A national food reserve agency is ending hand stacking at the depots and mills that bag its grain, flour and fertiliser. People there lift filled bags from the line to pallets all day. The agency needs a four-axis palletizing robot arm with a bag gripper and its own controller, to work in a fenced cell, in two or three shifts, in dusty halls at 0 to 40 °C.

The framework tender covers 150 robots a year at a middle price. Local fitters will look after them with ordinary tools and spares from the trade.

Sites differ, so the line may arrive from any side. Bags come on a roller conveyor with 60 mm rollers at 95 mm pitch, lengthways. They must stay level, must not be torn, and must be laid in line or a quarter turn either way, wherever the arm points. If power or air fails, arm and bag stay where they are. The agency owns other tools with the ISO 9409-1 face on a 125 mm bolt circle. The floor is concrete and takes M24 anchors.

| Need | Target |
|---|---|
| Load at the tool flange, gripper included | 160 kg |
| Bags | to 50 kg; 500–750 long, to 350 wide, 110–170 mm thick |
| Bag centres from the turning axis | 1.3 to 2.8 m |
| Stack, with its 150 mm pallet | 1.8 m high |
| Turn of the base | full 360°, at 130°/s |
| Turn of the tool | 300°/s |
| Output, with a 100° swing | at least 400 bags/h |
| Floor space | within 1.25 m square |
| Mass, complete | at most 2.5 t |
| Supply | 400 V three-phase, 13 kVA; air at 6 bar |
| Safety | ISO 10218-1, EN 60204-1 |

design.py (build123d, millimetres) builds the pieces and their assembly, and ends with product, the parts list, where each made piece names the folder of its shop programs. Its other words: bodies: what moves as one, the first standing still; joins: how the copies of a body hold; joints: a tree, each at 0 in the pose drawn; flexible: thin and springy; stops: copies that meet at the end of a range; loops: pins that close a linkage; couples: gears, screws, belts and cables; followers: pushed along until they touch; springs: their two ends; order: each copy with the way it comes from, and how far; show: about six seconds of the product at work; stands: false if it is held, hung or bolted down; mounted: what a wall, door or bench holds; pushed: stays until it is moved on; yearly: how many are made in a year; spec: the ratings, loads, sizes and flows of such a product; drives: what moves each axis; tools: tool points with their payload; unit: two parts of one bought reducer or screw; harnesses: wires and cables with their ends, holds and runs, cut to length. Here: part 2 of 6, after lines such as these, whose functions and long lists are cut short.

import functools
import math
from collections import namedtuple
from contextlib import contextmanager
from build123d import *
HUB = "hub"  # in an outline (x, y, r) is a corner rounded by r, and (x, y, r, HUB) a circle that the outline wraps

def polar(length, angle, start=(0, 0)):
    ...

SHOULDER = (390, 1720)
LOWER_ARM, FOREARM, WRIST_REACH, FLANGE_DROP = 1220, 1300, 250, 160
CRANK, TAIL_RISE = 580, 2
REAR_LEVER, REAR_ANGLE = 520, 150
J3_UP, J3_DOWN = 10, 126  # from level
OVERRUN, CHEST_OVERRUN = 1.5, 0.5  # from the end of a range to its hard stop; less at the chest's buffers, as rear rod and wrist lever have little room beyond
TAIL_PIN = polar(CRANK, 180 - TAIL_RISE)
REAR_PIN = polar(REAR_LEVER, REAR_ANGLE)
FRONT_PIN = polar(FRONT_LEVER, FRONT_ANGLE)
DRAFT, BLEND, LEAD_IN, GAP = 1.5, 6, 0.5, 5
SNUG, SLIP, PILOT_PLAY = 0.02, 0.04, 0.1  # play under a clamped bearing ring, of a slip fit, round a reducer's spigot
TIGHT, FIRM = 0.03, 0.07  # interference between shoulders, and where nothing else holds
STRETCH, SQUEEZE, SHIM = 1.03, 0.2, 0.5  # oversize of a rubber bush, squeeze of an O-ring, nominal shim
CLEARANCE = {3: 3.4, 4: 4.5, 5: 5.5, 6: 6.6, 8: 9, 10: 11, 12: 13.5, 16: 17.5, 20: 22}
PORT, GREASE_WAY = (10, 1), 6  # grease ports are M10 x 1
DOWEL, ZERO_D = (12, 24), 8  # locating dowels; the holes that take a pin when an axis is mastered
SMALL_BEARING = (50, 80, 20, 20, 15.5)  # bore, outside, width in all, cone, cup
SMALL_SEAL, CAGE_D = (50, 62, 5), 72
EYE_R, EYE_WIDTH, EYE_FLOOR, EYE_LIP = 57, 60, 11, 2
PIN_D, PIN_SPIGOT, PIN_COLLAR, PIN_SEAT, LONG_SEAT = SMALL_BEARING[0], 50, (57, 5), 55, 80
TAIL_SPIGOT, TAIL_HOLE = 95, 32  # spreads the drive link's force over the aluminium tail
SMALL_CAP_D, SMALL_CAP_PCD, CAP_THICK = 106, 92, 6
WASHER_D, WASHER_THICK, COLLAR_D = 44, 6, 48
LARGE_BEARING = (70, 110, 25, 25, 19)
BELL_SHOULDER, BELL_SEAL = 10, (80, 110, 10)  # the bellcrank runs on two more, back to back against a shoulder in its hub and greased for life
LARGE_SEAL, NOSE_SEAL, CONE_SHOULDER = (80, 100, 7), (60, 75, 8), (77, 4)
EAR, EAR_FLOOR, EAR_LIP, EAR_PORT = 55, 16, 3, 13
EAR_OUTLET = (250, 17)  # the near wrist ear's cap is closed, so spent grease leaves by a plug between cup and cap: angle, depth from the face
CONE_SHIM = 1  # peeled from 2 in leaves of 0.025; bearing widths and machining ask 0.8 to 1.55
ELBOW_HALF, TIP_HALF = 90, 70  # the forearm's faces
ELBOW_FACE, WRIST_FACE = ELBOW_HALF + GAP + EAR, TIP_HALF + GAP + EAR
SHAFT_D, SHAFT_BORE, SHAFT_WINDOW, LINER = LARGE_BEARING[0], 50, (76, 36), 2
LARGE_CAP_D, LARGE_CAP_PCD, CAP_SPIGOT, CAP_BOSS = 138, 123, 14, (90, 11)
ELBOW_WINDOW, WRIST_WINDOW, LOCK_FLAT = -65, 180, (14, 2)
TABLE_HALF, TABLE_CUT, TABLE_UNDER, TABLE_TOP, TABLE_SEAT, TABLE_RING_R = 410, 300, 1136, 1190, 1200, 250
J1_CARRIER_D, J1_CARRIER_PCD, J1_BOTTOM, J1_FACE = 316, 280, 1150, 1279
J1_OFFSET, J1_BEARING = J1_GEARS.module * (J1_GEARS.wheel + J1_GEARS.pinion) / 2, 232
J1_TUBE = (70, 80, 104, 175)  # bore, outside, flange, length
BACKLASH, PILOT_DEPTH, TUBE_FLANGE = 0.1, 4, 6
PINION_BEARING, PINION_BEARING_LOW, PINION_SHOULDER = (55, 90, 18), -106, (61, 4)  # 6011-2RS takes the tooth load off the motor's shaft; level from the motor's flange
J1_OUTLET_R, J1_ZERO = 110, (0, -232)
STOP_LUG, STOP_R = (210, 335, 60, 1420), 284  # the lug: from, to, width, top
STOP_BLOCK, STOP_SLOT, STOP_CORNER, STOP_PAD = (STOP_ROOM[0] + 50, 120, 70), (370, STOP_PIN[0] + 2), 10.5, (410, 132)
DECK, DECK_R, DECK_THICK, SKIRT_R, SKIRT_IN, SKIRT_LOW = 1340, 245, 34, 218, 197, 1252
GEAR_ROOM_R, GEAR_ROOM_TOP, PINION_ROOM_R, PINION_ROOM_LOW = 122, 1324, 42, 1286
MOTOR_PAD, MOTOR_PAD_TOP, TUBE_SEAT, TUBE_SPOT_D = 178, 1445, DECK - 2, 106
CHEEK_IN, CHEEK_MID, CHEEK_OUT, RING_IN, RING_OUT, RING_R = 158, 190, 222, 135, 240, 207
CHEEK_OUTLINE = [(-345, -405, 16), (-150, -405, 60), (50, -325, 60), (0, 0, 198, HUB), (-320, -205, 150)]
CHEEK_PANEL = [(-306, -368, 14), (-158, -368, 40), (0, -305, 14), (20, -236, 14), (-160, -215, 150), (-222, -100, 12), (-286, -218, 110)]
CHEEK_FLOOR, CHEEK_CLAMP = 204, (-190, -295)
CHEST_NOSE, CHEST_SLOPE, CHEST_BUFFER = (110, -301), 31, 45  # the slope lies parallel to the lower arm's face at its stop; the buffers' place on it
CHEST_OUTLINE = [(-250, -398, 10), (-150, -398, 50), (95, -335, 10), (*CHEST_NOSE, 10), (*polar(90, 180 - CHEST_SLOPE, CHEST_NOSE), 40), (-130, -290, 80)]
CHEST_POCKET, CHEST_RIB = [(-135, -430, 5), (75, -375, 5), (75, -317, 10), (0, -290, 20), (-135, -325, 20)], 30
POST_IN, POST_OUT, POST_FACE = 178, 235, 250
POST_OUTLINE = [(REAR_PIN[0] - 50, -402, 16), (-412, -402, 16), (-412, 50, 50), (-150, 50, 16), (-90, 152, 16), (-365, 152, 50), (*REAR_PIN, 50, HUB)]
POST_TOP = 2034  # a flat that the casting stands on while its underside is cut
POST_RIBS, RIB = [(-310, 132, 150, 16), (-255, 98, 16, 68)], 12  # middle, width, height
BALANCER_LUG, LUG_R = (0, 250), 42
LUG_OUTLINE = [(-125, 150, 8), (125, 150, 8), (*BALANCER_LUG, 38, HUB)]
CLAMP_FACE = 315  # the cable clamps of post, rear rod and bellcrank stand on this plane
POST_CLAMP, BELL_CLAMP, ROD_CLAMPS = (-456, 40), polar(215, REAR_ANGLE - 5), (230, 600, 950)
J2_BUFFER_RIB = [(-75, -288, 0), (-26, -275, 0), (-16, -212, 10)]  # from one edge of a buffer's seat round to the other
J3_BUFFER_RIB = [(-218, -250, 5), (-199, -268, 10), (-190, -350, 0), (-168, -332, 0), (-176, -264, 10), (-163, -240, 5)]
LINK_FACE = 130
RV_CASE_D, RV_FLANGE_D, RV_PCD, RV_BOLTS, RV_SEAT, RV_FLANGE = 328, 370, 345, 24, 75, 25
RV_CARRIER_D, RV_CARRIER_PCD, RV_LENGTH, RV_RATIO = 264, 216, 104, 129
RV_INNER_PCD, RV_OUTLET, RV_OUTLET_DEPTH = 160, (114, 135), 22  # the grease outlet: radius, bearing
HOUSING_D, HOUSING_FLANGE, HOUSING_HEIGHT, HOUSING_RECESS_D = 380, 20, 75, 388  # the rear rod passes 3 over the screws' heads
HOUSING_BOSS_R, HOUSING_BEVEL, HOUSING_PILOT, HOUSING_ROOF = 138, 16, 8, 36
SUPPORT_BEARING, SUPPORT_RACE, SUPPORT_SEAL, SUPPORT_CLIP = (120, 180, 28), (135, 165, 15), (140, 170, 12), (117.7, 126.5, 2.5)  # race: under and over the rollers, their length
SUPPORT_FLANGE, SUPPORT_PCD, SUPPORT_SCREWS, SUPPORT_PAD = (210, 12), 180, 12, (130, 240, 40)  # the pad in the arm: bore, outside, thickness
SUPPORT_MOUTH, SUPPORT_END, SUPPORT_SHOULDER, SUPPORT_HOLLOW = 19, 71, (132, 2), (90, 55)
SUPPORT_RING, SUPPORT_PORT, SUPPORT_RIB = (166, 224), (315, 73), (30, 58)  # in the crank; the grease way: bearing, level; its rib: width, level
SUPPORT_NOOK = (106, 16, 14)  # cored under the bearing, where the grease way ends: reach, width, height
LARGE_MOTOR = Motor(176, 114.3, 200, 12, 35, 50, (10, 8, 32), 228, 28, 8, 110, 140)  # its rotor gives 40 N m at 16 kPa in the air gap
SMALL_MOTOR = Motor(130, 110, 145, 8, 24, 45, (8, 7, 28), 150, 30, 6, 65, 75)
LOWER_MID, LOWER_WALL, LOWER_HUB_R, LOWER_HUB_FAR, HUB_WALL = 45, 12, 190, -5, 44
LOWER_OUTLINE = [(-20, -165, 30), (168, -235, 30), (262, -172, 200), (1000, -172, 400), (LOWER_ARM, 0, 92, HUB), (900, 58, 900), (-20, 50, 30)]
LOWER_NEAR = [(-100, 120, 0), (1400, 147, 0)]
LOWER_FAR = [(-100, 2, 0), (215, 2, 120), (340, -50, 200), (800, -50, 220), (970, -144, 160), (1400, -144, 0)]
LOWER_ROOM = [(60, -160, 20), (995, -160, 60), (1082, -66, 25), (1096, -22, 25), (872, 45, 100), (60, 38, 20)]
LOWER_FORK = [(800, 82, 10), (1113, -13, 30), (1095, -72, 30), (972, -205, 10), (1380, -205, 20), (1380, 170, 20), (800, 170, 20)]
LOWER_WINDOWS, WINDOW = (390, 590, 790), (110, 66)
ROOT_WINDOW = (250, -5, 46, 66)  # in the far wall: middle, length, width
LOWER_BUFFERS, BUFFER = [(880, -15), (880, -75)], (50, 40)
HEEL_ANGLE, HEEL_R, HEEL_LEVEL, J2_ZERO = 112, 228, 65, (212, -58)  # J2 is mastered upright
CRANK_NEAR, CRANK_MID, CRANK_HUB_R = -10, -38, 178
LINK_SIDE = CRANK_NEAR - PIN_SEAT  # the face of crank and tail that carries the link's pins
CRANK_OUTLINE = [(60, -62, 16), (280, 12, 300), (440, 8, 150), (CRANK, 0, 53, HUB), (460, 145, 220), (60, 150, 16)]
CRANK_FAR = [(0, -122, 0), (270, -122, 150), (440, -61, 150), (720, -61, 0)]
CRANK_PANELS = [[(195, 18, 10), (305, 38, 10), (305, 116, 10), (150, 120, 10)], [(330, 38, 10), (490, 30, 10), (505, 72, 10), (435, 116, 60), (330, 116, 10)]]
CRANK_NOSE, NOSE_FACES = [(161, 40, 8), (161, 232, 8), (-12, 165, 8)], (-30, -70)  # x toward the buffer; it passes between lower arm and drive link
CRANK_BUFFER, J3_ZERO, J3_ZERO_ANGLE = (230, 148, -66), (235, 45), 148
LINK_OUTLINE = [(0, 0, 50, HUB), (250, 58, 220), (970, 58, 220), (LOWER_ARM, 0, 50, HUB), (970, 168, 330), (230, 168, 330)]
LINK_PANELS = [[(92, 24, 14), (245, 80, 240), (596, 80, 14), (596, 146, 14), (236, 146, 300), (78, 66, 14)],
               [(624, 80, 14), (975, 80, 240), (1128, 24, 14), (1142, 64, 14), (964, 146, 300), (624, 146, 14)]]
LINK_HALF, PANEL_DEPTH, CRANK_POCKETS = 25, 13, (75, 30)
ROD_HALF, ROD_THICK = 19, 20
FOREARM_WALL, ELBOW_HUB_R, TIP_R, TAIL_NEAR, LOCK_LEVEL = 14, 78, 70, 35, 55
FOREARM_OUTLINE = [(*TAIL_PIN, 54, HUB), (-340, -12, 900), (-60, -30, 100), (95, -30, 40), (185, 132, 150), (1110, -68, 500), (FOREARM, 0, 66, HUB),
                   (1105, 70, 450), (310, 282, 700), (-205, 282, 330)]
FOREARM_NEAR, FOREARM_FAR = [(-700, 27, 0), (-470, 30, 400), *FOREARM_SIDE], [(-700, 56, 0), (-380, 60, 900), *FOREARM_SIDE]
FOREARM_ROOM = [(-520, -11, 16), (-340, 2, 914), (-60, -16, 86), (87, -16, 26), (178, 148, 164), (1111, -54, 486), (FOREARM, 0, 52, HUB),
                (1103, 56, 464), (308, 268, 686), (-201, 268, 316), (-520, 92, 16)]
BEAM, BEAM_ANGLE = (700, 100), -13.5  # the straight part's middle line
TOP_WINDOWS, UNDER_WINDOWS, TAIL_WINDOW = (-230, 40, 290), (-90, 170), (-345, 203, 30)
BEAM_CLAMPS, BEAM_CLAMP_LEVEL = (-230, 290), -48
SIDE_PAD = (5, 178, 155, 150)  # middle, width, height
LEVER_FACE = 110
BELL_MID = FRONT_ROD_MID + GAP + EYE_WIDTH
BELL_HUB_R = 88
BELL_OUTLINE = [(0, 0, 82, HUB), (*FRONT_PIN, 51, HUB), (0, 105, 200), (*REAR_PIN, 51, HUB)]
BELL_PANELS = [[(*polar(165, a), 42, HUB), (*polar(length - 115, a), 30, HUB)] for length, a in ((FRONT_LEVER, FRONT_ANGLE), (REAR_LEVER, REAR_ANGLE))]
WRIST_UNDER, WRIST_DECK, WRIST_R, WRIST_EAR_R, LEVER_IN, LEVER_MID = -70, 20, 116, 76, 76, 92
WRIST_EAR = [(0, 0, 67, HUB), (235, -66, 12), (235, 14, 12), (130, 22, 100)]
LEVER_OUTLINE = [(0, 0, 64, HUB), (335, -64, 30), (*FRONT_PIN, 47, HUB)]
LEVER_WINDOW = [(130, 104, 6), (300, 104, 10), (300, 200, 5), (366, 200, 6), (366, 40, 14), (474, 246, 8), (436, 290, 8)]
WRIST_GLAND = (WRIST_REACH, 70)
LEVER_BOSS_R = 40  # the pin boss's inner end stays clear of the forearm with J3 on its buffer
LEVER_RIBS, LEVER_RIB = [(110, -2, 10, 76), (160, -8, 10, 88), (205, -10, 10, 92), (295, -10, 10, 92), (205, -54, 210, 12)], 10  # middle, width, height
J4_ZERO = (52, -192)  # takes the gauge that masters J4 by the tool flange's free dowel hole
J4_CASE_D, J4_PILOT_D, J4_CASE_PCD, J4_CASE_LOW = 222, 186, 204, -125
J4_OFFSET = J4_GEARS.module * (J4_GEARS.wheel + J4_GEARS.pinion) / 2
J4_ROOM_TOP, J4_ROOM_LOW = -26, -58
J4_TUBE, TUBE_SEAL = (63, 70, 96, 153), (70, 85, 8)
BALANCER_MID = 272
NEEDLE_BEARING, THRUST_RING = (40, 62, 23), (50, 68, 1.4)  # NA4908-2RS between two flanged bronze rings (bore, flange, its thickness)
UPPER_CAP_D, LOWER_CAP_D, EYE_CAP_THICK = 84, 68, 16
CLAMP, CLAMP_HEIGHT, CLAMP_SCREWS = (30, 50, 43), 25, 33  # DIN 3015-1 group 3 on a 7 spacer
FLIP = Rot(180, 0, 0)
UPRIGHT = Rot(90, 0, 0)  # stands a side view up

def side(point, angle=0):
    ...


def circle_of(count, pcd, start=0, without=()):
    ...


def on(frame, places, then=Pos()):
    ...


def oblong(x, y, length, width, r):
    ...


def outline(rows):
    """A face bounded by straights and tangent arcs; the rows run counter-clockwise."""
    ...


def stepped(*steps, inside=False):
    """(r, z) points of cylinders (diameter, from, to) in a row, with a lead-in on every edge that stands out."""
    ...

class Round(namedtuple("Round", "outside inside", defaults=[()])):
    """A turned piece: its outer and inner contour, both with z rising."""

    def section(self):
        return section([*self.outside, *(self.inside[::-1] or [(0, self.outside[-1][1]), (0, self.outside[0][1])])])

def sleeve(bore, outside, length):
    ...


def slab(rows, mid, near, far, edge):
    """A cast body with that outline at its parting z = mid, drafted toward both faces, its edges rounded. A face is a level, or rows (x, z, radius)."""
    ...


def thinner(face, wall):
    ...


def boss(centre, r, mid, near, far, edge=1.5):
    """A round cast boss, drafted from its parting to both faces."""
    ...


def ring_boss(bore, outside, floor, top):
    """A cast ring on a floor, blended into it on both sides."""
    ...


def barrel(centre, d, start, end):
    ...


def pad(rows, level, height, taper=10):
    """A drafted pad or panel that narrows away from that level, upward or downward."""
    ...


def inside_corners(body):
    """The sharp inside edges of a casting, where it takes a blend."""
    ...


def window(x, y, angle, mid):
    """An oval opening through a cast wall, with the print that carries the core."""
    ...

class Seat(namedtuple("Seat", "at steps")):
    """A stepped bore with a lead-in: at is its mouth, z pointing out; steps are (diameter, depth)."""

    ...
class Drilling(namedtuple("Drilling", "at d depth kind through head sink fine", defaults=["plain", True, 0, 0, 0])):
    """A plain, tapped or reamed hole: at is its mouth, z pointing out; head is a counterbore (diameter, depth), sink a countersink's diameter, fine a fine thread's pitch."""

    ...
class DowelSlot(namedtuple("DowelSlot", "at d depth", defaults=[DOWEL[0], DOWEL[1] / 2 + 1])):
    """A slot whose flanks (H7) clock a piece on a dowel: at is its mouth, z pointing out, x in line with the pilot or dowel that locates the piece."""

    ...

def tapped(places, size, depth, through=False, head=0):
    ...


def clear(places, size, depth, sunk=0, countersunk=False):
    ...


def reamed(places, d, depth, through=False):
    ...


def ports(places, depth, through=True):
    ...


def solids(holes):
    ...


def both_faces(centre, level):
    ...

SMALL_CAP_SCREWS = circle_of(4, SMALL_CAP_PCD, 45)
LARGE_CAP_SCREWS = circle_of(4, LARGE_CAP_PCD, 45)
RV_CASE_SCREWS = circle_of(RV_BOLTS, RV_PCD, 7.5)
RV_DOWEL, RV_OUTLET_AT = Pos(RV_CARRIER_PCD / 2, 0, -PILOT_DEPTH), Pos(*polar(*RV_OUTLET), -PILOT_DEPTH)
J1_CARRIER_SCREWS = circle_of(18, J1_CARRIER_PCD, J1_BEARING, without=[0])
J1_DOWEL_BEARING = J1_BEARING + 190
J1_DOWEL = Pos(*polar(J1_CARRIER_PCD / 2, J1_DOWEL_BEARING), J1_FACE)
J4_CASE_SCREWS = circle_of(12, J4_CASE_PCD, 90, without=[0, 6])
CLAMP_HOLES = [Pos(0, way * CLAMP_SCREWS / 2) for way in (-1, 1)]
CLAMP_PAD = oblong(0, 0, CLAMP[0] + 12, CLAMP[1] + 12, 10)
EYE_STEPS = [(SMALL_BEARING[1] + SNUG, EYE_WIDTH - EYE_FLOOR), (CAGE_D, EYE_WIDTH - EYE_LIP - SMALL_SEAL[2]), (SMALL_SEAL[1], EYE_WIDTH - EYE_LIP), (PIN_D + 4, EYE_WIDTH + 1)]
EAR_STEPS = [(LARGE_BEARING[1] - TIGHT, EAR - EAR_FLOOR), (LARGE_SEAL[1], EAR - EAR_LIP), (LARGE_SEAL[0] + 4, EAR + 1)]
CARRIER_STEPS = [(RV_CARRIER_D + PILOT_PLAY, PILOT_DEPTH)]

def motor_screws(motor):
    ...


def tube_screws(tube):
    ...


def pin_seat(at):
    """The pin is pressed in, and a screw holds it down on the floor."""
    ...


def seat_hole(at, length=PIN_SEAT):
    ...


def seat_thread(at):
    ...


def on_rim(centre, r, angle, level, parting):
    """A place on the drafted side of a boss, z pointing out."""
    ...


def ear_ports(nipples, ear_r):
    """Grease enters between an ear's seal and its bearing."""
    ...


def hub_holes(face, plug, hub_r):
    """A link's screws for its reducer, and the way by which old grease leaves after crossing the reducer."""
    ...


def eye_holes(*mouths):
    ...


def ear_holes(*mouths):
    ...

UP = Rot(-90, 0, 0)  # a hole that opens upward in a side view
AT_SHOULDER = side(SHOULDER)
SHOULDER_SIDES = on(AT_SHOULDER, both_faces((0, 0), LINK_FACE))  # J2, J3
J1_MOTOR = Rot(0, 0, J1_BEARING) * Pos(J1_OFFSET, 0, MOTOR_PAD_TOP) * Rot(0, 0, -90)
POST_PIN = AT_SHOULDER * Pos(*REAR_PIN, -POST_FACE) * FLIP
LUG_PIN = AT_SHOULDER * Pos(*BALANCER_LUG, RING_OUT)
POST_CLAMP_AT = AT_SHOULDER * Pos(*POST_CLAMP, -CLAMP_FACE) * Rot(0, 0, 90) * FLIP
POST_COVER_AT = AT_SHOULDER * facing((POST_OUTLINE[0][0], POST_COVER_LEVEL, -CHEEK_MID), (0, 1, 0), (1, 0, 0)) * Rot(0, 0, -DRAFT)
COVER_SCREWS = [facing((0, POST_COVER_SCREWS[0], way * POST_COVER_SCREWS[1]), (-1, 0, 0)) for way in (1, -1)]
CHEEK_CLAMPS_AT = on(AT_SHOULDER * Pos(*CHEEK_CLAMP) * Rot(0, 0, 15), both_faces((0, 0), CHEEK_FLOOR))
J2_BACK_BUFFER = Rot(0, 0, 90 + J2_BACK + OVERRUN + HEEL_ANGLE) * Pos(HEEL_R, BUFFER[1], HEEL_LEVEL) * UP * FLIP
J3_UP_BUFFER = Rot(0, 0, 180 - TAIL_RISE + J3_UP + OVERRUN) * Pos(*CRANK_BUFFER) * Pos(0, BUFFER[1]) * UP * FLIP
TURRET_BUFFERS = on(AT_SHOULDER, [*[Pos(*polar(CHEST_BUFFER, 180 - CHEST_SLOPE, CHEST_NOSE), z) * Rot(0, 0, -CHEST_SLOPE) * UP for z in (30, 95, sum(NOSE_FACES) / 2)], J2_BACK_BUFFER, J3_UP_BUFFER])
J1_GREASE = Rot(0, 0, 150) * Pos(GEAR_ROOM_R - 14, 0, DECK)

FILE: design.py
TURRET_SEATS = [*[Seat(at * Pos(0, 0, RING_OUT - LINK_FACE), [(HOUSING_RECESS_D, RING_OUT - LINK_FACE - RV_SEAT), (RV_CASE_D + PILOT_PLAY, RING_OUT - RING_IN + 1)]) for at in SHOULDER_SIDES],
                pin_seat(POST_PIN), pin_seat(LUG_PIN),
                Seat(Pos(0, 0, J1_FACE - PILOT_DEPTH) * FLIP, [(J1_CARRIER_D + PILOT_PLAY, PILOT_DEPTH)]),
                Seat(J1_MOTOR, [(LARGE_MOTOR.pilot, 12), (PINION_BEARING[1] + SNUG, 2 - PINION_BEARING_LOW)]),
                Seat(Pos(0, 0, TUBE_SEAT), [(J1_TUBE[1], TUBE_SEAT - GEAR_ROOM_TOP + 1)])]
J1_DOWEL_SLOT = DowelSlot(J1_DOWEL * Rot(0, 0, J1_DOWEL_BEARING) * FLIP)
TURRET_HOLES = [*tapped([p for at in SHOULDER_SIDES for p in on(at * Pos(0, 0, RV_SEAT), RV_CASE_SCREWS)], 12, 24),
                *tapped(on(Pos(0, 0, J1_FACE), J1_CARRIER_SCREWS, FLIP), 12, 26), *tapped(on(J1_MOTOR, motor_screws(LARGE_MOTOR)), 12, 24),
                *tapped(on(Pos(0, 0, TUBE_SEAT), tube_screws(J1_TUBE)), 5, 8),
                *seat_thread(POST_PIN), *tapped([p for at in (POST_CLAMP_AT, *CHEEK_CLAMPS_AT) for p in on(at, CLAMP_HOLES)], 6, 14), *ports([J1_GREASE], DECK - GEAR_ROOM_TOP),
                *tapped(TURRET_BUFFERS, 10, 16), *seat_hole(LUG_PIN), *reamed([Pos(*J1_ZERO, DECK)], ZERO_D, DECK_THICK, through=True),
                *reamed([side(SHOULDER, 90) * Pos(*J2_ZERO, RING_OUT - 8)], ZERO_D, PIN_SEAT - 14, through=True),
                *reamed([side(SHOULDER, J3_ZERO_ANGLE) * Pos(*J3_ZERO, -POST_OUT) * FLIP], ZERO_D, POST_OUT - POST_IN, through=True), *tapped(on(POST_COVER_AT, COVER_SCREWS), 6, 16)]


def buffer_rib(seat, foot, way):
    """A rib from the chest up to a buffer's seat; it runs across into the cheek on that side."""
    edge = [(seat * Pos(x, 0)).position for x in (BUFFER[0] / 2 + 3, -BUFFER[0] / 2 - 3)]
    start = seat.position.Z - way * (BUFFER[0] / 2 + 5)
    with BuildPart() as rib:
        extrude(Pos(0, 0, start) * outline([*foot, *[(p.X, p.Y, 2) for p in sorted(edge, key=lambda p: -p.X)]]), way * (CHEEK_MID - 10) - start)
    return rib.part


def turret_body():
    with BuildPart() as cheek:
        add(slab(CHEEK_OUTLINE, CHEEK_MID, CHEEK_OUT, CHEEK_IN, 12))
        add(pad(CHEEK_PANEL, CHEEK_OUT + 1, CHEEK_FLOOR - CHEEK_OUT - 1, 20), mode=Mode.SUBTRACT)
        add(boss((0, 0), RING_R, CHEEK_MID, RING_OUT, RING_IN))
        fillet(inside_corners(cheek), BLEND)
    with BuildPart() as post:
        add(slab(POST_OUTLINE, -CHEEK_MID, -POST_IN, -POST_OUT, 10))
        add(boss(REAR_PIN, EYE_R, -CHEEK_MID, LONG_SEAT - POST_FACE, -POST_FACE))
        add(Pos(*POST_CLAMP) * Rot(0, 0, 90) * pad(CLAMP_PAD, -POST_OUT + 1, POST_OUT - CLAMP_FACE - 1, 2))
        fillet(inside_corners(post), BLEND)
        add([pad(oblong(*rib, 5), -POST_OUT + 1, -RIB - 1) for rib in POST_RIBS])
    with BuildPart() as lug:
        add(slab(LUG_OUTLINE, CHEEK_MID + 10, RING_OUT - 8, RING_OUT - PIN_SEAT + 6, 6))
        add(boss(BALANCER_LUG, LUG_R, CHEEK_MID + 10, RING_OUT, RING_OUT - PIN_SEAT))
        fillet(inside_corners(lug), BLEND / 2)
    with BuildPart() as upper:
        add([cheek.part, cheek.part.mirror(Plane.XY)])
        extrude(outline(CHEST_OUTLINE), CHEEK_MID - 10, both=True)
        for level in (-CHEEK_IN, CHEST_RIB / 2):
            extrude(Pos(0, 0, level) * outline(CHEST_POCKET), CHEEK_IN - CHEST_RIB / 2, mode=Mode.SUBTRACT)
        add([post.part, lug.part, buffer_rib(J2_BACK_BUFFER, J2_BUFFER_RIB, 1), buffer_rib(J3_UP_BUFFER, J3_BUFFER_RIB, -1)])
    under, lug_low = DECK - DECK_THICK, TABLE_SEAT + STOP_BLOCK[2] + 4
    with BuildPart() as body:
        revolve(Plane.XZ * outline([(0, J1_FACE - PILOT_DEPTH, 0), (SKIRT_IN, J1_FACE - PILOT_DEPTH, 4), (SKIRT_IN, SKIRT_LOW, 3), (SKIRT_R, SKIRT_LOW, 5), (SKIRT_R + 4, under, 6),
                                    (DECK_R, under, 6), (DECK_R, DECK, 8), (0, DECK, 0)]), Axis.Z)
        add(slab(oblong(35, 185, 340, 130, 30), under + 16, DECK - 1, under + 1, 6))  # the foot of post and far cheek
        add(J1_MOTOR * pad(oblong(0, 0, MOTOR_PAD, MOTOR_PAD, 18), DECK - MOTOR_PAD_TOP - 20, MOTOR_PAD_TOP - DECK + 20, 0.5))
        add(AT_SHOULDER * upper.part)
        add(UPRIGHT * slab([(STOP_LUG[0], lug_low, 0), (STOP_LUG[1], lug_low, 8), (STOP_LUG[1], STOP_LUG[3], 8), (STOP_LUG[0], DECK + 25, 0)], 0, STOP_LUG[2] / 2, -STOP_LUG[2] / 2, 3))
    return body.part


def turret_core():
    with BuildPart() as core:
        add(boss((0, 0), GEAR_ROOM_R, SKIRT_LOW, GEAR_ROOM_TOP, SKIRT_LOW - 10, 3))
        add(boss(polar(J1_OFFSET, J1_BEARING), PINION_ROOM_R, MOTOR_PAD_TOP, MOTOR_PAD_TOP + 20, PINION_ROOM_LOW, 3))
    return core.part


def make_turret():
    with BuildPart() as turret:
        add(turret_body())
        add(turret_core(), mode=Mode.SUBTRACT)
        split(bisect_by=Plane.XY.offset(POST_TOP), keep=Keep.BOTTOM)
        add(barrel((0, 0), TUBE_SPOT_D, TUBE_SEAT, DECK), mode=Mode.SUBTRACT)
        add(solids(TURRET_SEATS), mode=Mode.SUBTRACT)
        add(solids([*TURRET_HOLES, J1_DOWEL_SLOT]), mode=Mode.SUBTRACT)
    return turret.part


ELBOW_EARS = both_faces((LOWER_ARM, 0), ELBOW_FACE)
LOWER_FRONT = LOWER_OUTLINE[3][1]
ARM_BUFFERS = [Pos(x, LOWER_FRONT, LOWER_MID) * Rot(math.copysign(DRAFT, -z), 0, 0) * Pos(0, 0, z) * UP * FLIP for x, z in LOWER_BUFFERS]
JOURNAL_AT, JOURNAL_SCREWS = Pos(0, 0, LOWER_HUB_FAR) * FLIP, circle_of(SUPPORT_SCREWS, SUPPORT_PCD)
JOURNAL_SEAT = Seat(JOURNAL_AT, [SUPPORT_FLANGE])
LOWER_SEATS = [Seat(Pos(0, 0, LINK_FACE), CARRIER_STEPS), *[Seat(at, EAR_STEPS) for at in ELBOW_EARS]]
LOWER_DOWEL_SLOT = DowelSlot(LOWER_SEATS[0].at * RV_DOWEL)
LOWER_OUTLET = on_rim((0, 0), LOWER_HUB_R, RV_OUTLET[1], LINK_FACE - RV_OUTLET_DEPTH, LOWER_MID)
ELBOW_NIPPLES = [on_rim((LOWER_ARM, 0), LOWER_OUTLINE[4][2], 0, way * (ELBOW_FACE - EAR + EAR_PORT), LOWER_MID) for way in (1, -1)]
LOWER_HOLES = [*hub_holes(Pos(0, 0, LINK_FACE), LOWER_OUTLET, LOWER_HUB_R), *ear_holes(*ELBOW_EARS), *ear_ports(ELBOW_NIPPLES, LOWER_OUTLINE[4][2]),
               *tapped(ARM_BUFFERS, 10, LOWER_WALL + 4, through=True), *reamed([Pos(*J2_ZERO, LINK_FACE - 4)], ZERO_D, LOWER_WALL + 2, through=True),
               *tapped(on(JOURNAL_AT * Pos(0, 0, -SUPPORT_FLANGE[1]), JOURNAL_SCREWS), 10, SUPPORT_PAD[2] - SUPPORT_FLANGE[1], through=True)]
HEEL = [(*tuple(Vector(x, y).rotate(Axis.Z, HEEL_ANGLE))[:2], 8) for x, y in ((150, -100), (HEEL_R + 28, -25), (HEEL_R + 28, 0), (165, 0))]


def lower_arm_body():
    with BuildPart() as body:
        add(slab(LOWER_OUTLINE, LOWER_MID, LOWER_NEAR, LOWER_FAR, 18))
        add(boss((0, 0), LOWER_HUB_R, LOWER_MID, LINK_FACE, LOWER_HUB_FAR))
        add(boss((LOWER_ARM, 0), WRIST_EAR_R, LOWER_MID, ELBOW_FACE, -ELBOW_FACE, 1))
        add(slab(HEEL, LOWER_MID, HEEL_LEVEL + 32, HEEL_LEVEL - 32, 5))
        fillet(inside_corners(body), BLEND / 2)
    return body.part


def lower_arm_core():
    with BuildPart() as core:
        add(slab(LOWER_ROOM, LOWER_MID, thinner(LOWER_NEAR, LOWER_WALL), thinner(LOWER_FAR, -LOWER_WALL), 8))
        add(barrel((0, 0), RV_CARRIER_D + 20, LINK_FACE - HUB_WALL, LINK_FACE), mode=Mode.SUBTRACT)
        add(boss((0, 0), LOWER_HUB_R - 16, LOWER_MID, LINK_FACE - HUB_WALL, LOWER_HUB_FAR + LOWER_WALL, 6))
        add(ring_boss(SUPPORT_PAD[0] / 2, SUPPORT_PAD[1], LOWER_HUB_FAR + LOWER_WALL, LOWER_HUB_FAR + SUPPORT_PAD[2]), mode=Mode.SUBTRACT)
        add(boss((0, 0), SUPPORT_PAD[0] / 2, LOWER_MID, LOWER_MID + 10, LOWER_HUB_FAR - 50))
        with BuildSketch(Plane(Pos(*ROOT_WINDOW[:2], LOWER_MID) * FLIP)):
            SlotOverall(ROOT_WINDOW[3], ROOT_WINDOW[2], rotation=90)
        extrude(amount=LOWER_MID - LOWER_HUB_FAR + 50, taper=DRAFT)
        add([window(x, LOWER_FRONT, 0, LOWER_MID) for x in LOWER_WINDOWS])
    return core.part


def lower_arm_fork():
    return slab(LOWER_FORK, LOWER_MID, ELBOW_HALF + GAP, -ELBOW_HALF - GAP, 3)


def make_lower_arm():
    with BuildPart() as arm:
        add(lower_arm_body())
        add(lower_arm_core(), mode=Mode.SUBTRACT)
        add(lower_arm_fork(), mode=Mode.SUBTRACT)
        add(solids([*LOWER_SEATS, JOURNAL_SEAT]), mode=Mode.SUBTRACT)
        add(solids([*LOWER_HOLES, LOWER_DOWEL_SLOT]), mode=Mode.SUBTRACT)
    return arm.part


CRANK_FACE = Pos(0, 0, -LINK_FACE) * FLIP
CRANK_PIN = Pos(CRANK, 0, LINK_SIDE) * FLIP
CRANK_SEATS = [Seat(CRANK_FACE, CARRIER_STEPS), pin_seat(CRANK_PIN)]
CRANK_DOWEL_SLOT = DowelSlot(CRANK_FACE * RV_DOWEL)
CRANK_OUTLET = on_rim((0, 0), CRANK_HUB_R, -RV_OUTLET[1], RV_OUTLET_DEPTH - LINK_FACE, CRANK_MID)
SUPPORT_SEAT = Seat(JOURNAL_AT * Pos(0, 0, SUPPORT_MOUTH) * FLIP, [(SUPPORT_BEARING[1] - SNUG, CAP_SPIGOT + SUPPORT_BEARING[2])])
SUPPORT_GREASE = on_rim((0, 0), CRANK_HUB_R, SUPPORT_PORT[0], LOWER_HUB_FAR - SUPPORT_PORT[1], CRANK_MID)
SUPPORT_CAP_SCREWS = circle_of(6, (SUPPORT_BEARING[1] + SUPPORT_RING[1]) / 2)
CRANK_HOLES = [*hub_holes(CRANK_FACE, CRANK_OUTLET, CRANK_HUB_R), *seat_hole(CRANK_PIN), *reamed([Pos(*J3_ZERO, CRANK_FAR[0][1]) * FLIP], ZERO_D, 10),
               *tapped(on(SUPPORT_SEAT.at, SUPPORT_CAP_SCREWS), 5, 12), *ports([SUPPORT_GREASE], 10, False), Drilling(SUPPORT_GREASE, GREASE_WAY + 2, CRANK_HUB_R - SUPPORT_NOOK[0])]
NOSE_ANGLE = 270 - CHEST_SLOPE - (180 - TAIL_RISE - J3_DOWN - CHEST_OVERRUN)


def crank_body():
    with BuildPart() as body:
        add(slab(CRANK_OUTLINE, CRANK_MID, CRANK_NEAR - 4, CRANK_FAR, 10))
        add([pad(rows, CRANK_NEAR - 3, -depth, 4) for rows, depth in zip(CRANK_PANELS, CRANK_POCKETS)], mode=Mode.SUBTRACT)
        add(boss((0, 0), CRANK_HUB_R, CRANK_MID, CRANK_NEAR, -LINK_FACE))
        add(Rot(0, 0, NOSE_ANGLE) * slab(CRANK_NOSE, CRANK_MID, *NOSE_FACES, 4))
        fillet(inside_corners(body), BLEND / 2)
        add(boss((CRANK, 0), EYE_R, CRANK_MID, CRANK_NEAR, LINK_SIDE))
    return body.part


def crank_core():
    floor = HUB_WALL - LINK_FACE
    with BuildPart() as core:
        add(boss((0, 0), CRANK_HUB_R - 20, CRANK_MID, CRANK_NEAR + 40, floor, 10))
        add(ring_boss(*SUPPORT_RING, floor, SUPPORT_SEAT.at.position.Z), mode=Mode.SUBTRACT)
        with Locations(Rot(0, 0, SUPPORT_PORT[0]) * Pos(SUPPORT_BEARING[1] / 2, 0, floor)):
            Box(CRANK_HUB_R, SUPPORT_RIB[0], LOWER_HUB_FAR - SUPPORT_RIB[1] - floor, align=(Align.MIN, Align.CENTER, Align.MIN), mode=Mode.SUBTRACT)
        with Locations(Rot(0, 0, SUPPORT_PORT[0]) * Pos(0, 0, floor)):
            Box(*SUPPORT_NOOK, align=(Align.MIN, Align.CENTER, Align.MIN))
    return core.part


def make_crank():
    with BuildPart() as crank:
        add(crank_body())
        add(crank_core(), mode=Mode.SUBTRACT)
        add(solids([*CRANK_SEATS, SUPPORT_SEAT]), mode=Mode.SUBTRACT)
        add(solids([*CRANK_HOLES, CRANK_DOWEL_SLOT]), mode=Mode.SUBTRACT)
    return crank.part


def eye_mouth(x, y=0):
    return Pos(x, y, -EYE_WIDTH / 2) * FLIP


def eye_boss(centre):
    return boss(centre, EYE_R, 0, EYE_WIDTH / 2, -EYE_WIDTH / 2)


LINK_EYES = [eye_mouth(0), eye_mouth(LOWER_ARM)]
LINK_SEATS = [Seat(at, EYE_STEPS) for at in LINK_EYES]
LINK_HOLES = eye_holes(*LINK_EYES)


def drive_link_body():
    with BuildPart() as body:
        add(slab(LINK_OUTLINE, 0, LINK_HALF, -LINK_HALF, 8))
        add([pad(rows, way * (LINK_HALF + 1), -way * PANEL_DEPTH, 25) for rows in LINK_PANELS for way in (1, -1)], mode=Mode.SUBTRACT)
        fillet(inside_corners(body), BLEND)
        add([eye_boss((x, 0)) for x in (0, LOWER_ARM)])
        fillet(inside_corners(body), BLEND)
    return body.part


def make_drive_link():
    with BuildPart() as link:
        add(drive_link_body())
        add(solids(LINK_SEATS + LINK_HOLES), mode=Mode.SUBTRACT)
    return link.part


ROD_CLAMPS_AT = [eye_mouth(x) for x in ROD_CLAMPS]
REAR_ROD_HOLES = [*LINK_HOLES, *tapped([p for at in ROD_CLAMPS_AT for p in on(at, CLAMP_HOLES)], 6, 14)]
FRONT_ROD_SEATS = [pin_seat(eye_mouth(0)), Seat(eye_mouth(FOREARM), EYE_STEPS)]
FRONT_ROD_HOLES = [*eye_holes(eye_mouth(FOREARM)), *seat_hole(eye_mouth(0), EYE_WIDTH)]


def rod_body(length, clamps=()):
    neck = 3 * EYE_R
    rows = [(0, 0, 34, HUB), (neck, -ROD_HALF, 300), (length - neck, -ROD_HALF, 300), (length, 0, 34, HUB), (length - neck, ROD_HALF, 300), (neck, ROD_HALF, 300)]
    with BuildPart() as body:
        add(slab(rows, 0, ROD_THICK, -ROD_THICK, 9))
        add([eye_boss((x, 0)) for x in (0, length)])
        fillet(inside_corners(body), BLEND)
        for x in clamps:
            add(slab(oblong(x, 0, CLAMP[0] + 6, CLAMP[1] + 2, 8), 0, ROD_THICK / 3, -EYE_WIDTH / 2, 1.5))
    return body.part


def make_rear_rod():
    with BuildPart() as rod:
        add(rod_body(LOWER_ARM, ROD_CLAMPS))
        add(solids(LINK_SEATS + REAR_ROD_HOLES), mode=Mode.SUBTRACT)
    return rod.part


def make_front_rod():
    with BuildPart() as rod:
        add(rod_body(FOREARM))
        add(solids(FRONT_ROD_SEATS + FRONT_ROD_HOLES), mode=Mode.SUBTRACT)
    return rod.part


ON_BEAM = Pos(*BEAM) * Rot(0, 0, BEAM_ANGLE)
TAIL_SEAT = Pos(*TAIL_PIN, LINK_SIDE) * FLIP
BEAM_CLAMPS_AT = [ON_BEAM * Pos(x, BEAM_CLAMP_LEVEL) * UP for x in BEAM_CLAMPS]
SHAFT_HUBS = [(0, ELBOW_HUB_R, ELBOW_HALF), (FOREARM, TIP_R, TIP_HALF)]
SHAFT_LOCKS = [Pos(x, -r, LOCK_LEVEL) * UP * FLIP for x, r, _ in SHAFT_HUBS]
FOREARM_SEATS = [*[Seat(Pos(x, 0, -half) * FLIP, [(SHAFT_D + SLIP, 2 * half + 1)]) for x, _, half in SHAFT_HUBS], Seat(TAIL_SEAT, [(PIN_D, TAIL_SPIGOT), (TAIL_HOLE, TAIL_NEAR - LINK_SIDE + 1)])]
FOREARM_HOLES = [*tapped([p for at in BEAM_CLAMPS_AT for p in on(at, CLAMP_HOLES)], 6, 14),
                 *[Drilling(at, 12, r - SHAFT_D / 2 + 2, "tap") for at, (_, r, _) in zip(SHAFT_LOCKS, SHAFT_HUBS)]]


def forearm_body():
    with BuildPart() as body:
        add(slab(FOREARM_OUTLINE, 0, FOREARM_NEAR, FOREARM_FAR, 22))
        add([pad(oblong(*SIDE_PAD, 12), way * (ELBOW_HALF - 10), way * 9, 20) for way in (1, -1)])
        add([boss((x, 0), r, 0, half, -half) for x, r, half in SHAFT_HUBS])
        add(boss(TAIL_PIN, EYE_R + 1, 0, TAIL_NEAR, LINK_SIDE))
        fillet(inside_corners(body), 2)
    return body.part


def forearm_core():
    with BuildPart() as core:
        add(slab(FOREARM_ROOM, 0, thinner(FOREARM_NEAR, FOREARM_WALL), thinner(FOREARM_FAR, FOREARM_WALL), 9))
        add([barrel((x, 0), 2 * r - 24, way * (SHAFT_WINDOW[0] / 2 + 2), way * half) for x, r, half in SHAFT_HUBS for way in (1, -1)], mode=Mode.SUBTRACT)
        add([at * pad(CLAMP_PAD, -30, 30, 3) for at in BEAM_CLAMPS_AT], mode=Mode.SUBTRACT)
        add([ON_BEAM * window(x, way * TIP_R, 0, 0) for row, way in ((TOP_WINDOWS, 1), (UNDER_WINDOWS, -1)) for x in row])
        add(window(*TAIL_WINDOW, 0))
    return core.part


def make_forearm():
    with BuildPart() as arm:
        add(forearm_body())
        add(forearm_core(), mode=Mode.SUBTRACT)
        add(solids(FOREARM_SEATS), mode=Mode.SUBTRACT)
        add(solids(FOREARM_HOLES), mode=Mode.SUBTRACT)
    return arm.part


BELL_HALF = POST_FACE - BELL_MID
BELL_STACK = 2 * LARGE_BEARING[2] + BELL_SHOULDER
BELL_NEAR = BELL_STACK + 2 * CAP_SPIGOT - BELL_HALF  # the hub's two seats are alike: the far one takes the cap's spigot, the near one the seal
BELL_HUB, BELL_EYE, BELL_PIN = Pos(0, 0, -BELL_HALF) * FLIP, eye_mouth(*FRONT_PIN), Pos(*REAR_PIN, -BELL_HALF) * FLIP

BELL_CLAMP_AT = Pos(*BELL_CLAMP, BELL_MID - CLAMP_FACE) * Rot(0, 0, REAR_ANGLE - 10) * FLIP
SLEEVE_LENGTH = GAP + EAR_FLOOR - CONE_SHIM
BELL_CUP = (LARGE_BEARING[1] - TIGHT, CAP_SPIGOT + LARGE_BEARING[2])
BELL_SEATS = [Seat(Pos(0, 0, BELL_NEAR), [BELL_CUP]), Seat(BELL_HUB, [BELL_CUP, (LARGE_SEAL[1], BELL_CUP[1] + BELL_SHOULDER + 1)]), Seat(BELL_EYE, EYE_STEPS), pin_seat(BELL_PIN)]
BELL_HOLES = [*ear_holes(BELL_HUB), *eye_holes(BELL_EYE), *seat_thread(BELL_PIN), *tapped(on(BELL_CLAMP_AT, CLAMP_HOLES), 6, 14)]


def bellcrank_body():
    tower = CLAMP_FACE - BELL_MID - 5
    with BuildPart() as body:
        add(slab(BELL_OUTLINE, 0, LINK_HALF, -LINK_HALF, 9))
        add([pad(rows, -LINK_HALF - 1, PANEL_DEPTH, 25) for rows in BELL_PANELS], mode=Mode.SUBTRACT)
        add([boss((0, 0), BELL_HUB_R, 0, BELL_NEAR, -BELL_HALF), boss(REAR_PIN, EYE_R, 0, BELL_HALF, -BELL_HALF)])
        add(eye_boss(FRONT_PIN))
        add(BELL_CLAMP_AT * pad(CLAMP_PAD, -tower, tower, 2))
        fillet(inside_corners(body), BLEND / 2)
    return body.part


def make_bellcrank():
    with BuildPart() as crank:
        add(bellcrank_body())
        add(solids(BELL_SEATS + BELL_HOLES), mode=Mode.SUBTRACT)
    return crank.part


J4_AXIS = Pos(WRIST_REACH, 0)
J4_MOTOR = J4_AXIS * Pos(0, -J4_OFFSET, WRIST_DECK) * Rot(0, 0, 90)
WRIST_EARS = on(UPRIGHT, both_faces((0, 0), WRIST_FACE))
LEVER_PIN = UPRIGHT * Pos(*FRONT_PIN, -LEVER_FACE) * FLIP
WRIST_GLAND_AT = UPRIGHT * Pos(*WRIST_GLAND, -LEVER_FACE) * FLIP
J4_GREASE = J4_AXIS * Rot(0, 0, 155) * Pos(75, 0, WRIST_DECK)
WRIST_NIPPLES = [UPRIGHT * on_rim((0, 0), WRIST_EAR_R, 120, way * (WRIST_FACE - EAR + EAR_PORT), way * LEVER_MID) for way in (1, -1)]
EAR_OUTLET_AT = UPRIGHT * on_rim((0, 0), WRIST_EAR_R, EAR_OUTLET[0], WRIST_FACE - EAR_OUTLET[1], LEVER_MID)
EAR_OUTLET_HOLES = [*ports([EAR_OUTLET_AT], 10, False), Drilling(EAR_OUTLET_AT, 5, WRIST_EAR_R - LARGE_BEARING[1] / 2 + 1)]
WRIST_SEATS = [*[Seat(at, EAR_STEPS) for at in WRIST_EARS], pin_seat(LEVER_PIN),
               Seat(J4_AXIS * Pos(0, 0, WRIST_UNDER) * FLIP, [(J4_PILOT_D + PILOT_PLAY, J4_ROOM_TOP - WRIST_UNDER), (J4_TUBE[1], WRIST_DECK - WRIST_UNDER + 4)]),
               Seat(J4_MOTOR, [(SMALL_MOTOR.pilot, WRIST_DECK - J4_ROOM_LOW)])]
WRIST_HOLES = [*ear_holes(*WRIST_EARS), *tapped(on(J4_MOTOR, motor_screws(SMALL_MOTOR)), 8, 18),
               *tapped(on(J4_AXIS * Pos(0, 0, WRIST_UNDER), J4_CASE_SCREWS, FLIP), 8, 18), *tapped(on(J4_AXIS * Pos(0, 0, WRIST_DECK), tube_screws(J4_TUBE)), 5, 12),
               *ports([J4_GREASE], WRIST_DECK - J4_ROOM_TOP), *tapped([WRIST_GLAND_AT], 32, LEVER_FACE - LEVER_IN, through=True), *seat_hole(LEVER_PIN),
               *ear_ports(WRIST_NIPPLES, WRIST_EAR_R), *EAR_OUTLET_HOLES, *reamed([J4_AXIS * Pos(*J4_ZERO, WRIST_UNDER) * FLIP], ZERO_D, 10)]


def wrist_body():
    lobe, nose = SMALL_MOTOR.side / 2 + 5, -J4_OFFSET - SMALL_MOTOR.side / 2 - 5
    with BuildPart() as ear:
        add(slab(WRIST_EAR, LEVER_MID, WRIST_FACE - 12, LEVER_IN, 8))
        add(boss((0, 0), WRIST_EAR_R, LEVER_MID, WRIST_FACE, WRIST_FACE - EAR))
    with BuildPart() as lever:
        add(slab(LEVER_OUTLINE, -LEVER_MID, -LEVER_IN, 3 - LEVER_FACE, 6))
        add([pad(LEVER_WINDOW, -LEVER_MID + way * 17, -way * 17, 5) for way in (1, -1)], mode=Mode.SUBTRACT)
        add(boss((0, 0), WRIST_EAR_R, -LEVER_MID, EAR - WRIST_FACE, -WRIST_FACE))
        add(boss(FRONT_PIN, EYE_R - 4, -LEVER_MID, EAR - WRIST_FACE, -LEVER_FACE))
        add(boss(FRONT_PIN, LEVER_BOSS_R, -LEVER_MID, PIN_SEAT - LEVER_FACE, -LEVER_FACE))
        add(boss(WRIST_GLAND, 28, -LEVER_MID, -LEVER_IN - 4, -LEVER_FACE, 1))
        add([pad(oblong(*rib, 4), 4 - LEVER_FACE, -LEVER_RIB - 1, 5) for rib in LEVER_RIBS])
    with BuildPart() as body:
        add(J4_AXIS * slab([(0, 0, WRIST_R, HUB), (-lobe, nose, 14), (lobe, nose, 14)], WRIST_UNDER + 20, WRIST_DECK, WRIST_UNDER, 1.5))
        add([UPRIGHT * ear.part, UPRIGHT * lever.part])
    return body.part


def make_wrist_housing():
    with BuildPart() as housing:
        add(wrist_body())
        add(solids(WRIST_SEATS), mode=Mode.SUBTRACT)
        add(solids(WRIST_HOLES), mode=Mode.SUBTRACT)
    return housing.part


# ======== Turned pieces
def turned(shape, holes=(), groove=None):
    """groove: (diameter, from, to)."""
    with BuildPart() as part:
        revolve(shape.section(), Axis.Z)
        if groove:
            add(ring(groove[0], 2 * groove[0], groove[2] - groove[1], groove[1]), mode=Mode.SUBTRACT)
        if holes:
            add(solids(holes), mode=Mode.SUBTRACT)
    return part.part


HOUSING_ROOM = [(RV_CARRIER_D / 2 + 3, HOUSING_PILOT), (RV_CARRIER_D / 2 - 5, HOUSING_FLANGE - 3), *[(LARGE_MOTOR.pilot / 2 + ledge, HOUSING_HEIGHT - HOUSING_ROOF) for ledge in (50, 0)]]
MOTOR_HOUSING = Round([*stepped((HOUSING_D, 0, HOUSING_FLANGE)), (HOUSING_BOSS_R, HOUSING_FLANGE), (HOUSING_BOSS_R, HOUSING_HEIGHT - HOUSING_BEVEL), (HOUSING_BOSS_R - HOUSING_BEVEL, HOUSING_HEIGHT)],
                      [*stepped((RV_CASE_D + PILOT_PLAY, 0, HOUSING_PILOT), inside=True)[:2], ((RV_CASE_D + PILOT_PLAY) / 2, HOUSING_PILOT), *HOUSING_ROOM,
                       *stepped((LARGE_MOTOR.pilot, 0, HOUSING_HEIGHT), inside=True)[2:]])
HOUSING_GREASE = Pos(LARGE_MOTOR.pcd / 2, 0, HOUSING_HEIGHT)
HOUSING_HOLES = [*clear(on(Pos(0, 0, HOUSING_FLANGE), RV_CASE_SCREWS), 12, HOUSING_FLANGE), *tapped(on(Pos(0, 0, HOUSING_HEIGHT), motor_screws(LARGE_MOTOR)), 12, 22),
                 *ports([HOUSING_GREASE], HOUSING_ROOF)]


def make_motor_housing():
    return turned(MOTOR_HOUSING, HOUSING_HOLES)


FIRST_CUP = GAP + EYE_FLOOR
COLLAR_START = FIRST_CUP + SMALL_BEARING[2]
SECOND_CUP = COLLAR_START + PIN_COLLAR[1] + SMALL_BEARING[2]


def pin_steps(spigot):
    return [(PIN_D + TIGHT, -spigot, COLLAR_START), (PIN_COLLAR[0], COLLAR_START, COLLAR_START + PIN_COLLAR[1]), (PIN_D + TIGHT, COLLAR_START + PIN_COLLAR[1], SECOND_CUP - 1.5)]


PIVOT_PIN, LONG_PIN = (Round(stepped(*pin_steps(spigot))) for spigot in (PIN_SPIGOT, TAIL_SPIGOT))
PIN_HOLES, LONG_PIN_HOLES = (tapped([Pos(0, 0, -spigot) * FLIP], 12, 30) for spigot in (PIN_SPIGOT, TAIL_SPIGOT))
ROD_PIN_HOLES = clear([Pos(0, 0, PIVOT_PIN.outside[-1][1])], 12, PIVOT_PIN.outside[-1][1] + PIN_SPIGOT, sunk=30)


def make_rod_pin():
    return turned(PIVOT_PIN, ROD_PIN_HOLES)


def make_tail_pin():
    return turned(LONG_PIN, LONG_PIN_HOLES)


def make_pivot_pin():
    return turned(PIVOT_PIN, PIN_HOLES)


JOURNAL = (BALANCER_MID - NEEDLE_BEARING[2] / 2, BALANCER_MID + NEEDLE_BEARING[2] / 2 - 0.5)
THRUST_FACE = JOURNAL[0] - EYE_CAP_THICK / 2  # the eye's rings run between this shoulder and the cap
BALANCER_PIN_STEPS = [(PIN_D + TIGHT, -PIN_SPIGOT, GAP), (THRUST_RING[1], GAP, THRUST_FACE - RING_OUT), (COLLAR_D, THRUST_FACE - RING_OUT, JOURNAL[0] - RING_OUT),
                      (NEEDLE_BEARING[0] - SNUG, JOURNAL[0] - RING_OUT, JOURNAL[1] - RING_OUT)]
BALANCER_PIN_SHAPE = Round(stepped(*BALANCER_PIN_STEPS))
BALANCER_PIN_HOLES = [*PIN_HOLES, *tapped([Pos(0, 0, JOURNAL[1] - RING_OUT)], 10, 22)]


def make_balancer_pin():
    return turned(BALANCER_PIN_SHAPE, BALANCER_PIN_HOLES)


END_WASHER = sleeve(CLEARANCE[12], WASHER_D, WASHER_THICK)
SEAL_TRACK = (LARGE_SEAL[0], 0, SLEEVE_LENGTH - CONE_SHOULDER[1])
# A shim between each sleeve and its cone is peeled to the measured stack, for 0.05 of preload with the ring nut tight.
SEAL_SLEEVE = Round(stepped(SEAL_TRACK, (CONE_SHOULDER[0], SEAL_TRACK[2], SLEEVE_LENGTH)), stepped((SHAFT_D + SLIP, 0, SLEEVE_LENGTH), inside=True))
ELBOW_CONE, WRIST_CONE = (face - EAR + EAR_FLOOR + LARGE_BEARING[2] for face in (ELBOW_FACE, WRIST_FACE))
BELL_NUT = POST_FACE - CAP_SPIGOT
BELL_SLEEVE = sleeve(SHAFT_D + SLIP, LARGE_SEAL[0], BELL_NUT - BELL_STACK - ELBOW_CONE)
BELL_SPACER = sleeve(SHAFT_D + SLIP, CONE_SHOULDER[0], BELL_SHOULDER - CONE_SHIM)  # between the bellcrank's cones, with a shim that sets their preload


def make_end_washer():
    return turned(END_WASHER)


def make_seal_sleeve():
    return turned(SEAL_SLEEVE)


def make_bellcrank_sleeve():
    return turned(BELL_SLEEVE)


def make_bellcrank_spacer():
    return turned(BELL_SPACER)


def cap_shape(d, seat, spigot, room, bore):
    """A cover on z = 0 whose hollow spigot reaches down toward the bearing's outer ring."""
    rim = [(d / 2, 0), (d / 2, CAP_THICK - 1), (d / 2 - 1, CAP_THICK)]
    hollow = [*stepped((room, -spigot, 0), inside=True)[:2], (room / 2, 0), (bore / 2, 0)]
    return Round([*stepped((seat - 0.1, -spigot, 0))[:2], (seat / 2 - 0.05, 0), *rim], [*hollow, (bore / 2, CAP_THICK)])


SMALL_CAP = cap_shape(SMALL_CAP_D, SMALL_BEARING[1], GAP + EYE_WIDTH - SECOND_CUP - SHIM, CAGE_D, 0)
CLOSED_CAP, SHAFT_CAP = (cap_shape(LARGE_CAP_D, LARGE_BEARING[1], CAP_SPIGOT, LARGE_SEAL[1], bore) for bore in (0, LARGE_SEAL[0] + 1))
CABLE_CAP = Round([*CLOSED_CAP.outside, (CAP_BOSS[0] / 2, CAP_THICK), *stepped((CAP_BOSS[0], CAP_THICK, CAP_BOSS[1]))[2:]],  # its boss holds the seal on the shaft's nose
                  [*CLOSED_CAP.inside[:3], *stepped((NOSE_SEAL[1], 0, NOSE_SEAL[2]), (NOSE_SEAL[0] + 2, NOSE_SEAL[2], CAP_BOSS[1]), inside=True)])
SMALL_CAP_HOLES, LARGE_CAP_HOLES = (clear(on(Pos(0, 0, CAP_THICK), places), 5, CAP_THICK, countersunk=True) for places in (SMALL_CAP_SCREWS, LARGE_CAP_SCREWS))


def make_pivot_cap():
    return turned(SMALL_CAP, SMALL_CAP_HOLES)


def make_wrist_cap():
    return turned(CLOSED_CAP, LARGE_CAP_HOLES)


def make_elbow_cap():
    return turned(SHAFT_CAP, LARGE_CAP_HOLES)


def make_cable_cap():
    return turned(CABLE_CAP, LARGE_CAP_HOLES)


RACE_START = SUPPORT_MOUTH + CAP_SPIGOT
SUPPORT_TRACK, SUPPORT_FIT = (SUPPORT_SEAL[0], 0, RACE_START - SUPPORT_SHOULDER[1]), (SUPPORT_BEARING[0] + TIGHT, RACE_START, SUPPORT_END)
CLIP_GROOVE = (SUPPORT_CLIP[0], RACE_START + SUPPORT_BEARING[2], RACE_START + SUPPORT_BEARING[2] + SUPPORT_CLIP[2] + 0.15)  # for a snap ring SW 120, which is low enough for the rollers to pass
JOURNAL_PILOT = (SUPPORT_FLANGE[0] - SLIP, -SUPPORT_FLANGE[1], 0)
SHOULDER_JOURNAL = Round(stepped(JOURNAL_PILOT, SUPPORT_TRACK, (SUPPORT_SHOULDER[0], SUPPORT_TRACK[2], RACE_START), SUPPORT_FIT),
                         [(SUPPORT_HOLLOW[0] / 2, -SUPPORT_FLANGE[1]), (SUPPORT_HOLLOW[0] / 2, SUPPORT_HOLLOW[1]), (0, SUPPORT_HOLLOW[1]), (0, SUPPORT_END)])
JOURNAL_HOLES = clear(JOURNAL_SCREWS, 10, SUPPORT_FLANGE[1])
SHOULDER_CAP = cap_shape(SUPPORT_RING[1] - 6, SUPPORT_BEARING[1], CAP_SPIGOT, SUPPORT_SEAL[1], SUPPORT_SEAL[0] + 4)
SHOULDER_CAP_HOLES = clear(on(Pos(0, 0, CAP_THICK), SUPPORT_CAP_SCREWS), 5, CAP_THICK, countersunk=True)


def make_shoulder_journal():
    return turned(SHOULDER_JOURNAL, JOURNAL_HOLES, CLIP_GROOVE)


def make_shoulder_cap():
    return turned(SHOULDER_CAP, SHOULDER_CAP_HOLES)


def nose(face):
    return NOSE_SEAL[0], face - 1, face + CAP_BOSS[1] + 1


# The far end of each hollow shaft has an M70 x 2 thread for its ring nut, and a nose that takes the cables out through a seal; z points to the far side.
ELBOW_COLLAR = (LARGE_SEAL[0], -ELBOW_FACE - 10, -ELBOW_CONE)
ELBOW_SHAFT = Round(stepped((NEEDLE_BEARING[0] - SNUG, -JOURNAL[1], -JOURNAL[0]), (COLLAR_D, -JOURNAL[0], -THRUST_FACE), (SHAFT_D, -THRUST_FACE, ELBOW_COLLAR[1]),
                            ELBOW_COLLAR, (SHAFT_D - SNUG, -ELBOW_CONE, POST_FACE - 1), nose(POST_FACE)))
WRIST_SHAFT = Round(stepped((LARGE_SEAL[0], 2 - WRIST_FACE, -WRIST_CONE), (SHAFT_D - SNUG, -WRIST_CONE, WRIST_FACE - 1), nose(WRIST_FACE)))
ELBOW_SHAFT_HOLES = tapped([Pos(0, 0, -JOURNAL[1]) * FLIP], 10, 22)


def hollow_shaft(shape, window_angle, holes=()):
    with BuildPart() as shaft:
        revolve(shape.section(), Axis.Z)
        add([barrel((0, 0), SHAFT_BORE, -SHAFT_WINDOW[0] / 2, shape.outside[-1][1]), *solids(holes)], mode=Mode.SUBTRACT)
        with BuildSketch(Plane(Rot(0, 0, window_angle) * Plane.YZ.location)):
            SlotOverall(*SHAFT_WINDOW, rotation=90)
        extrude(amount=SHAFT_D, mode=Mode.SUBTRACT)
        with BuildSketch(Plane(Pos(0, SHAFT_D / 2 - LOCK_FLAT[1], -LOCK_LEVEL) * UP)):
            Circle(LOCK_FLAT[0] / 2)
        extrude(amount=SHAFT_D, mode=Mode.SUBTRACT)
    return shaft.part


def make_elbow_shaft():
    return hollow_shaft(ELBOW_SHAFT, ELBOW_WINDOW, ELBOW_SHAFT_HOLES)


def make_wrist_shaft():
    return hollow_shaft(WRIST_SHAFT, WRIST_WINDOW)


def tube_shape(tube):
    return Round(stepped((tube[1] - SLIP, -tube[3], 0), (tube[2], 0, TUBE_FLANGE)), stepped((tube[0], -tube[3], TUBE_FLANGE), inside=True))
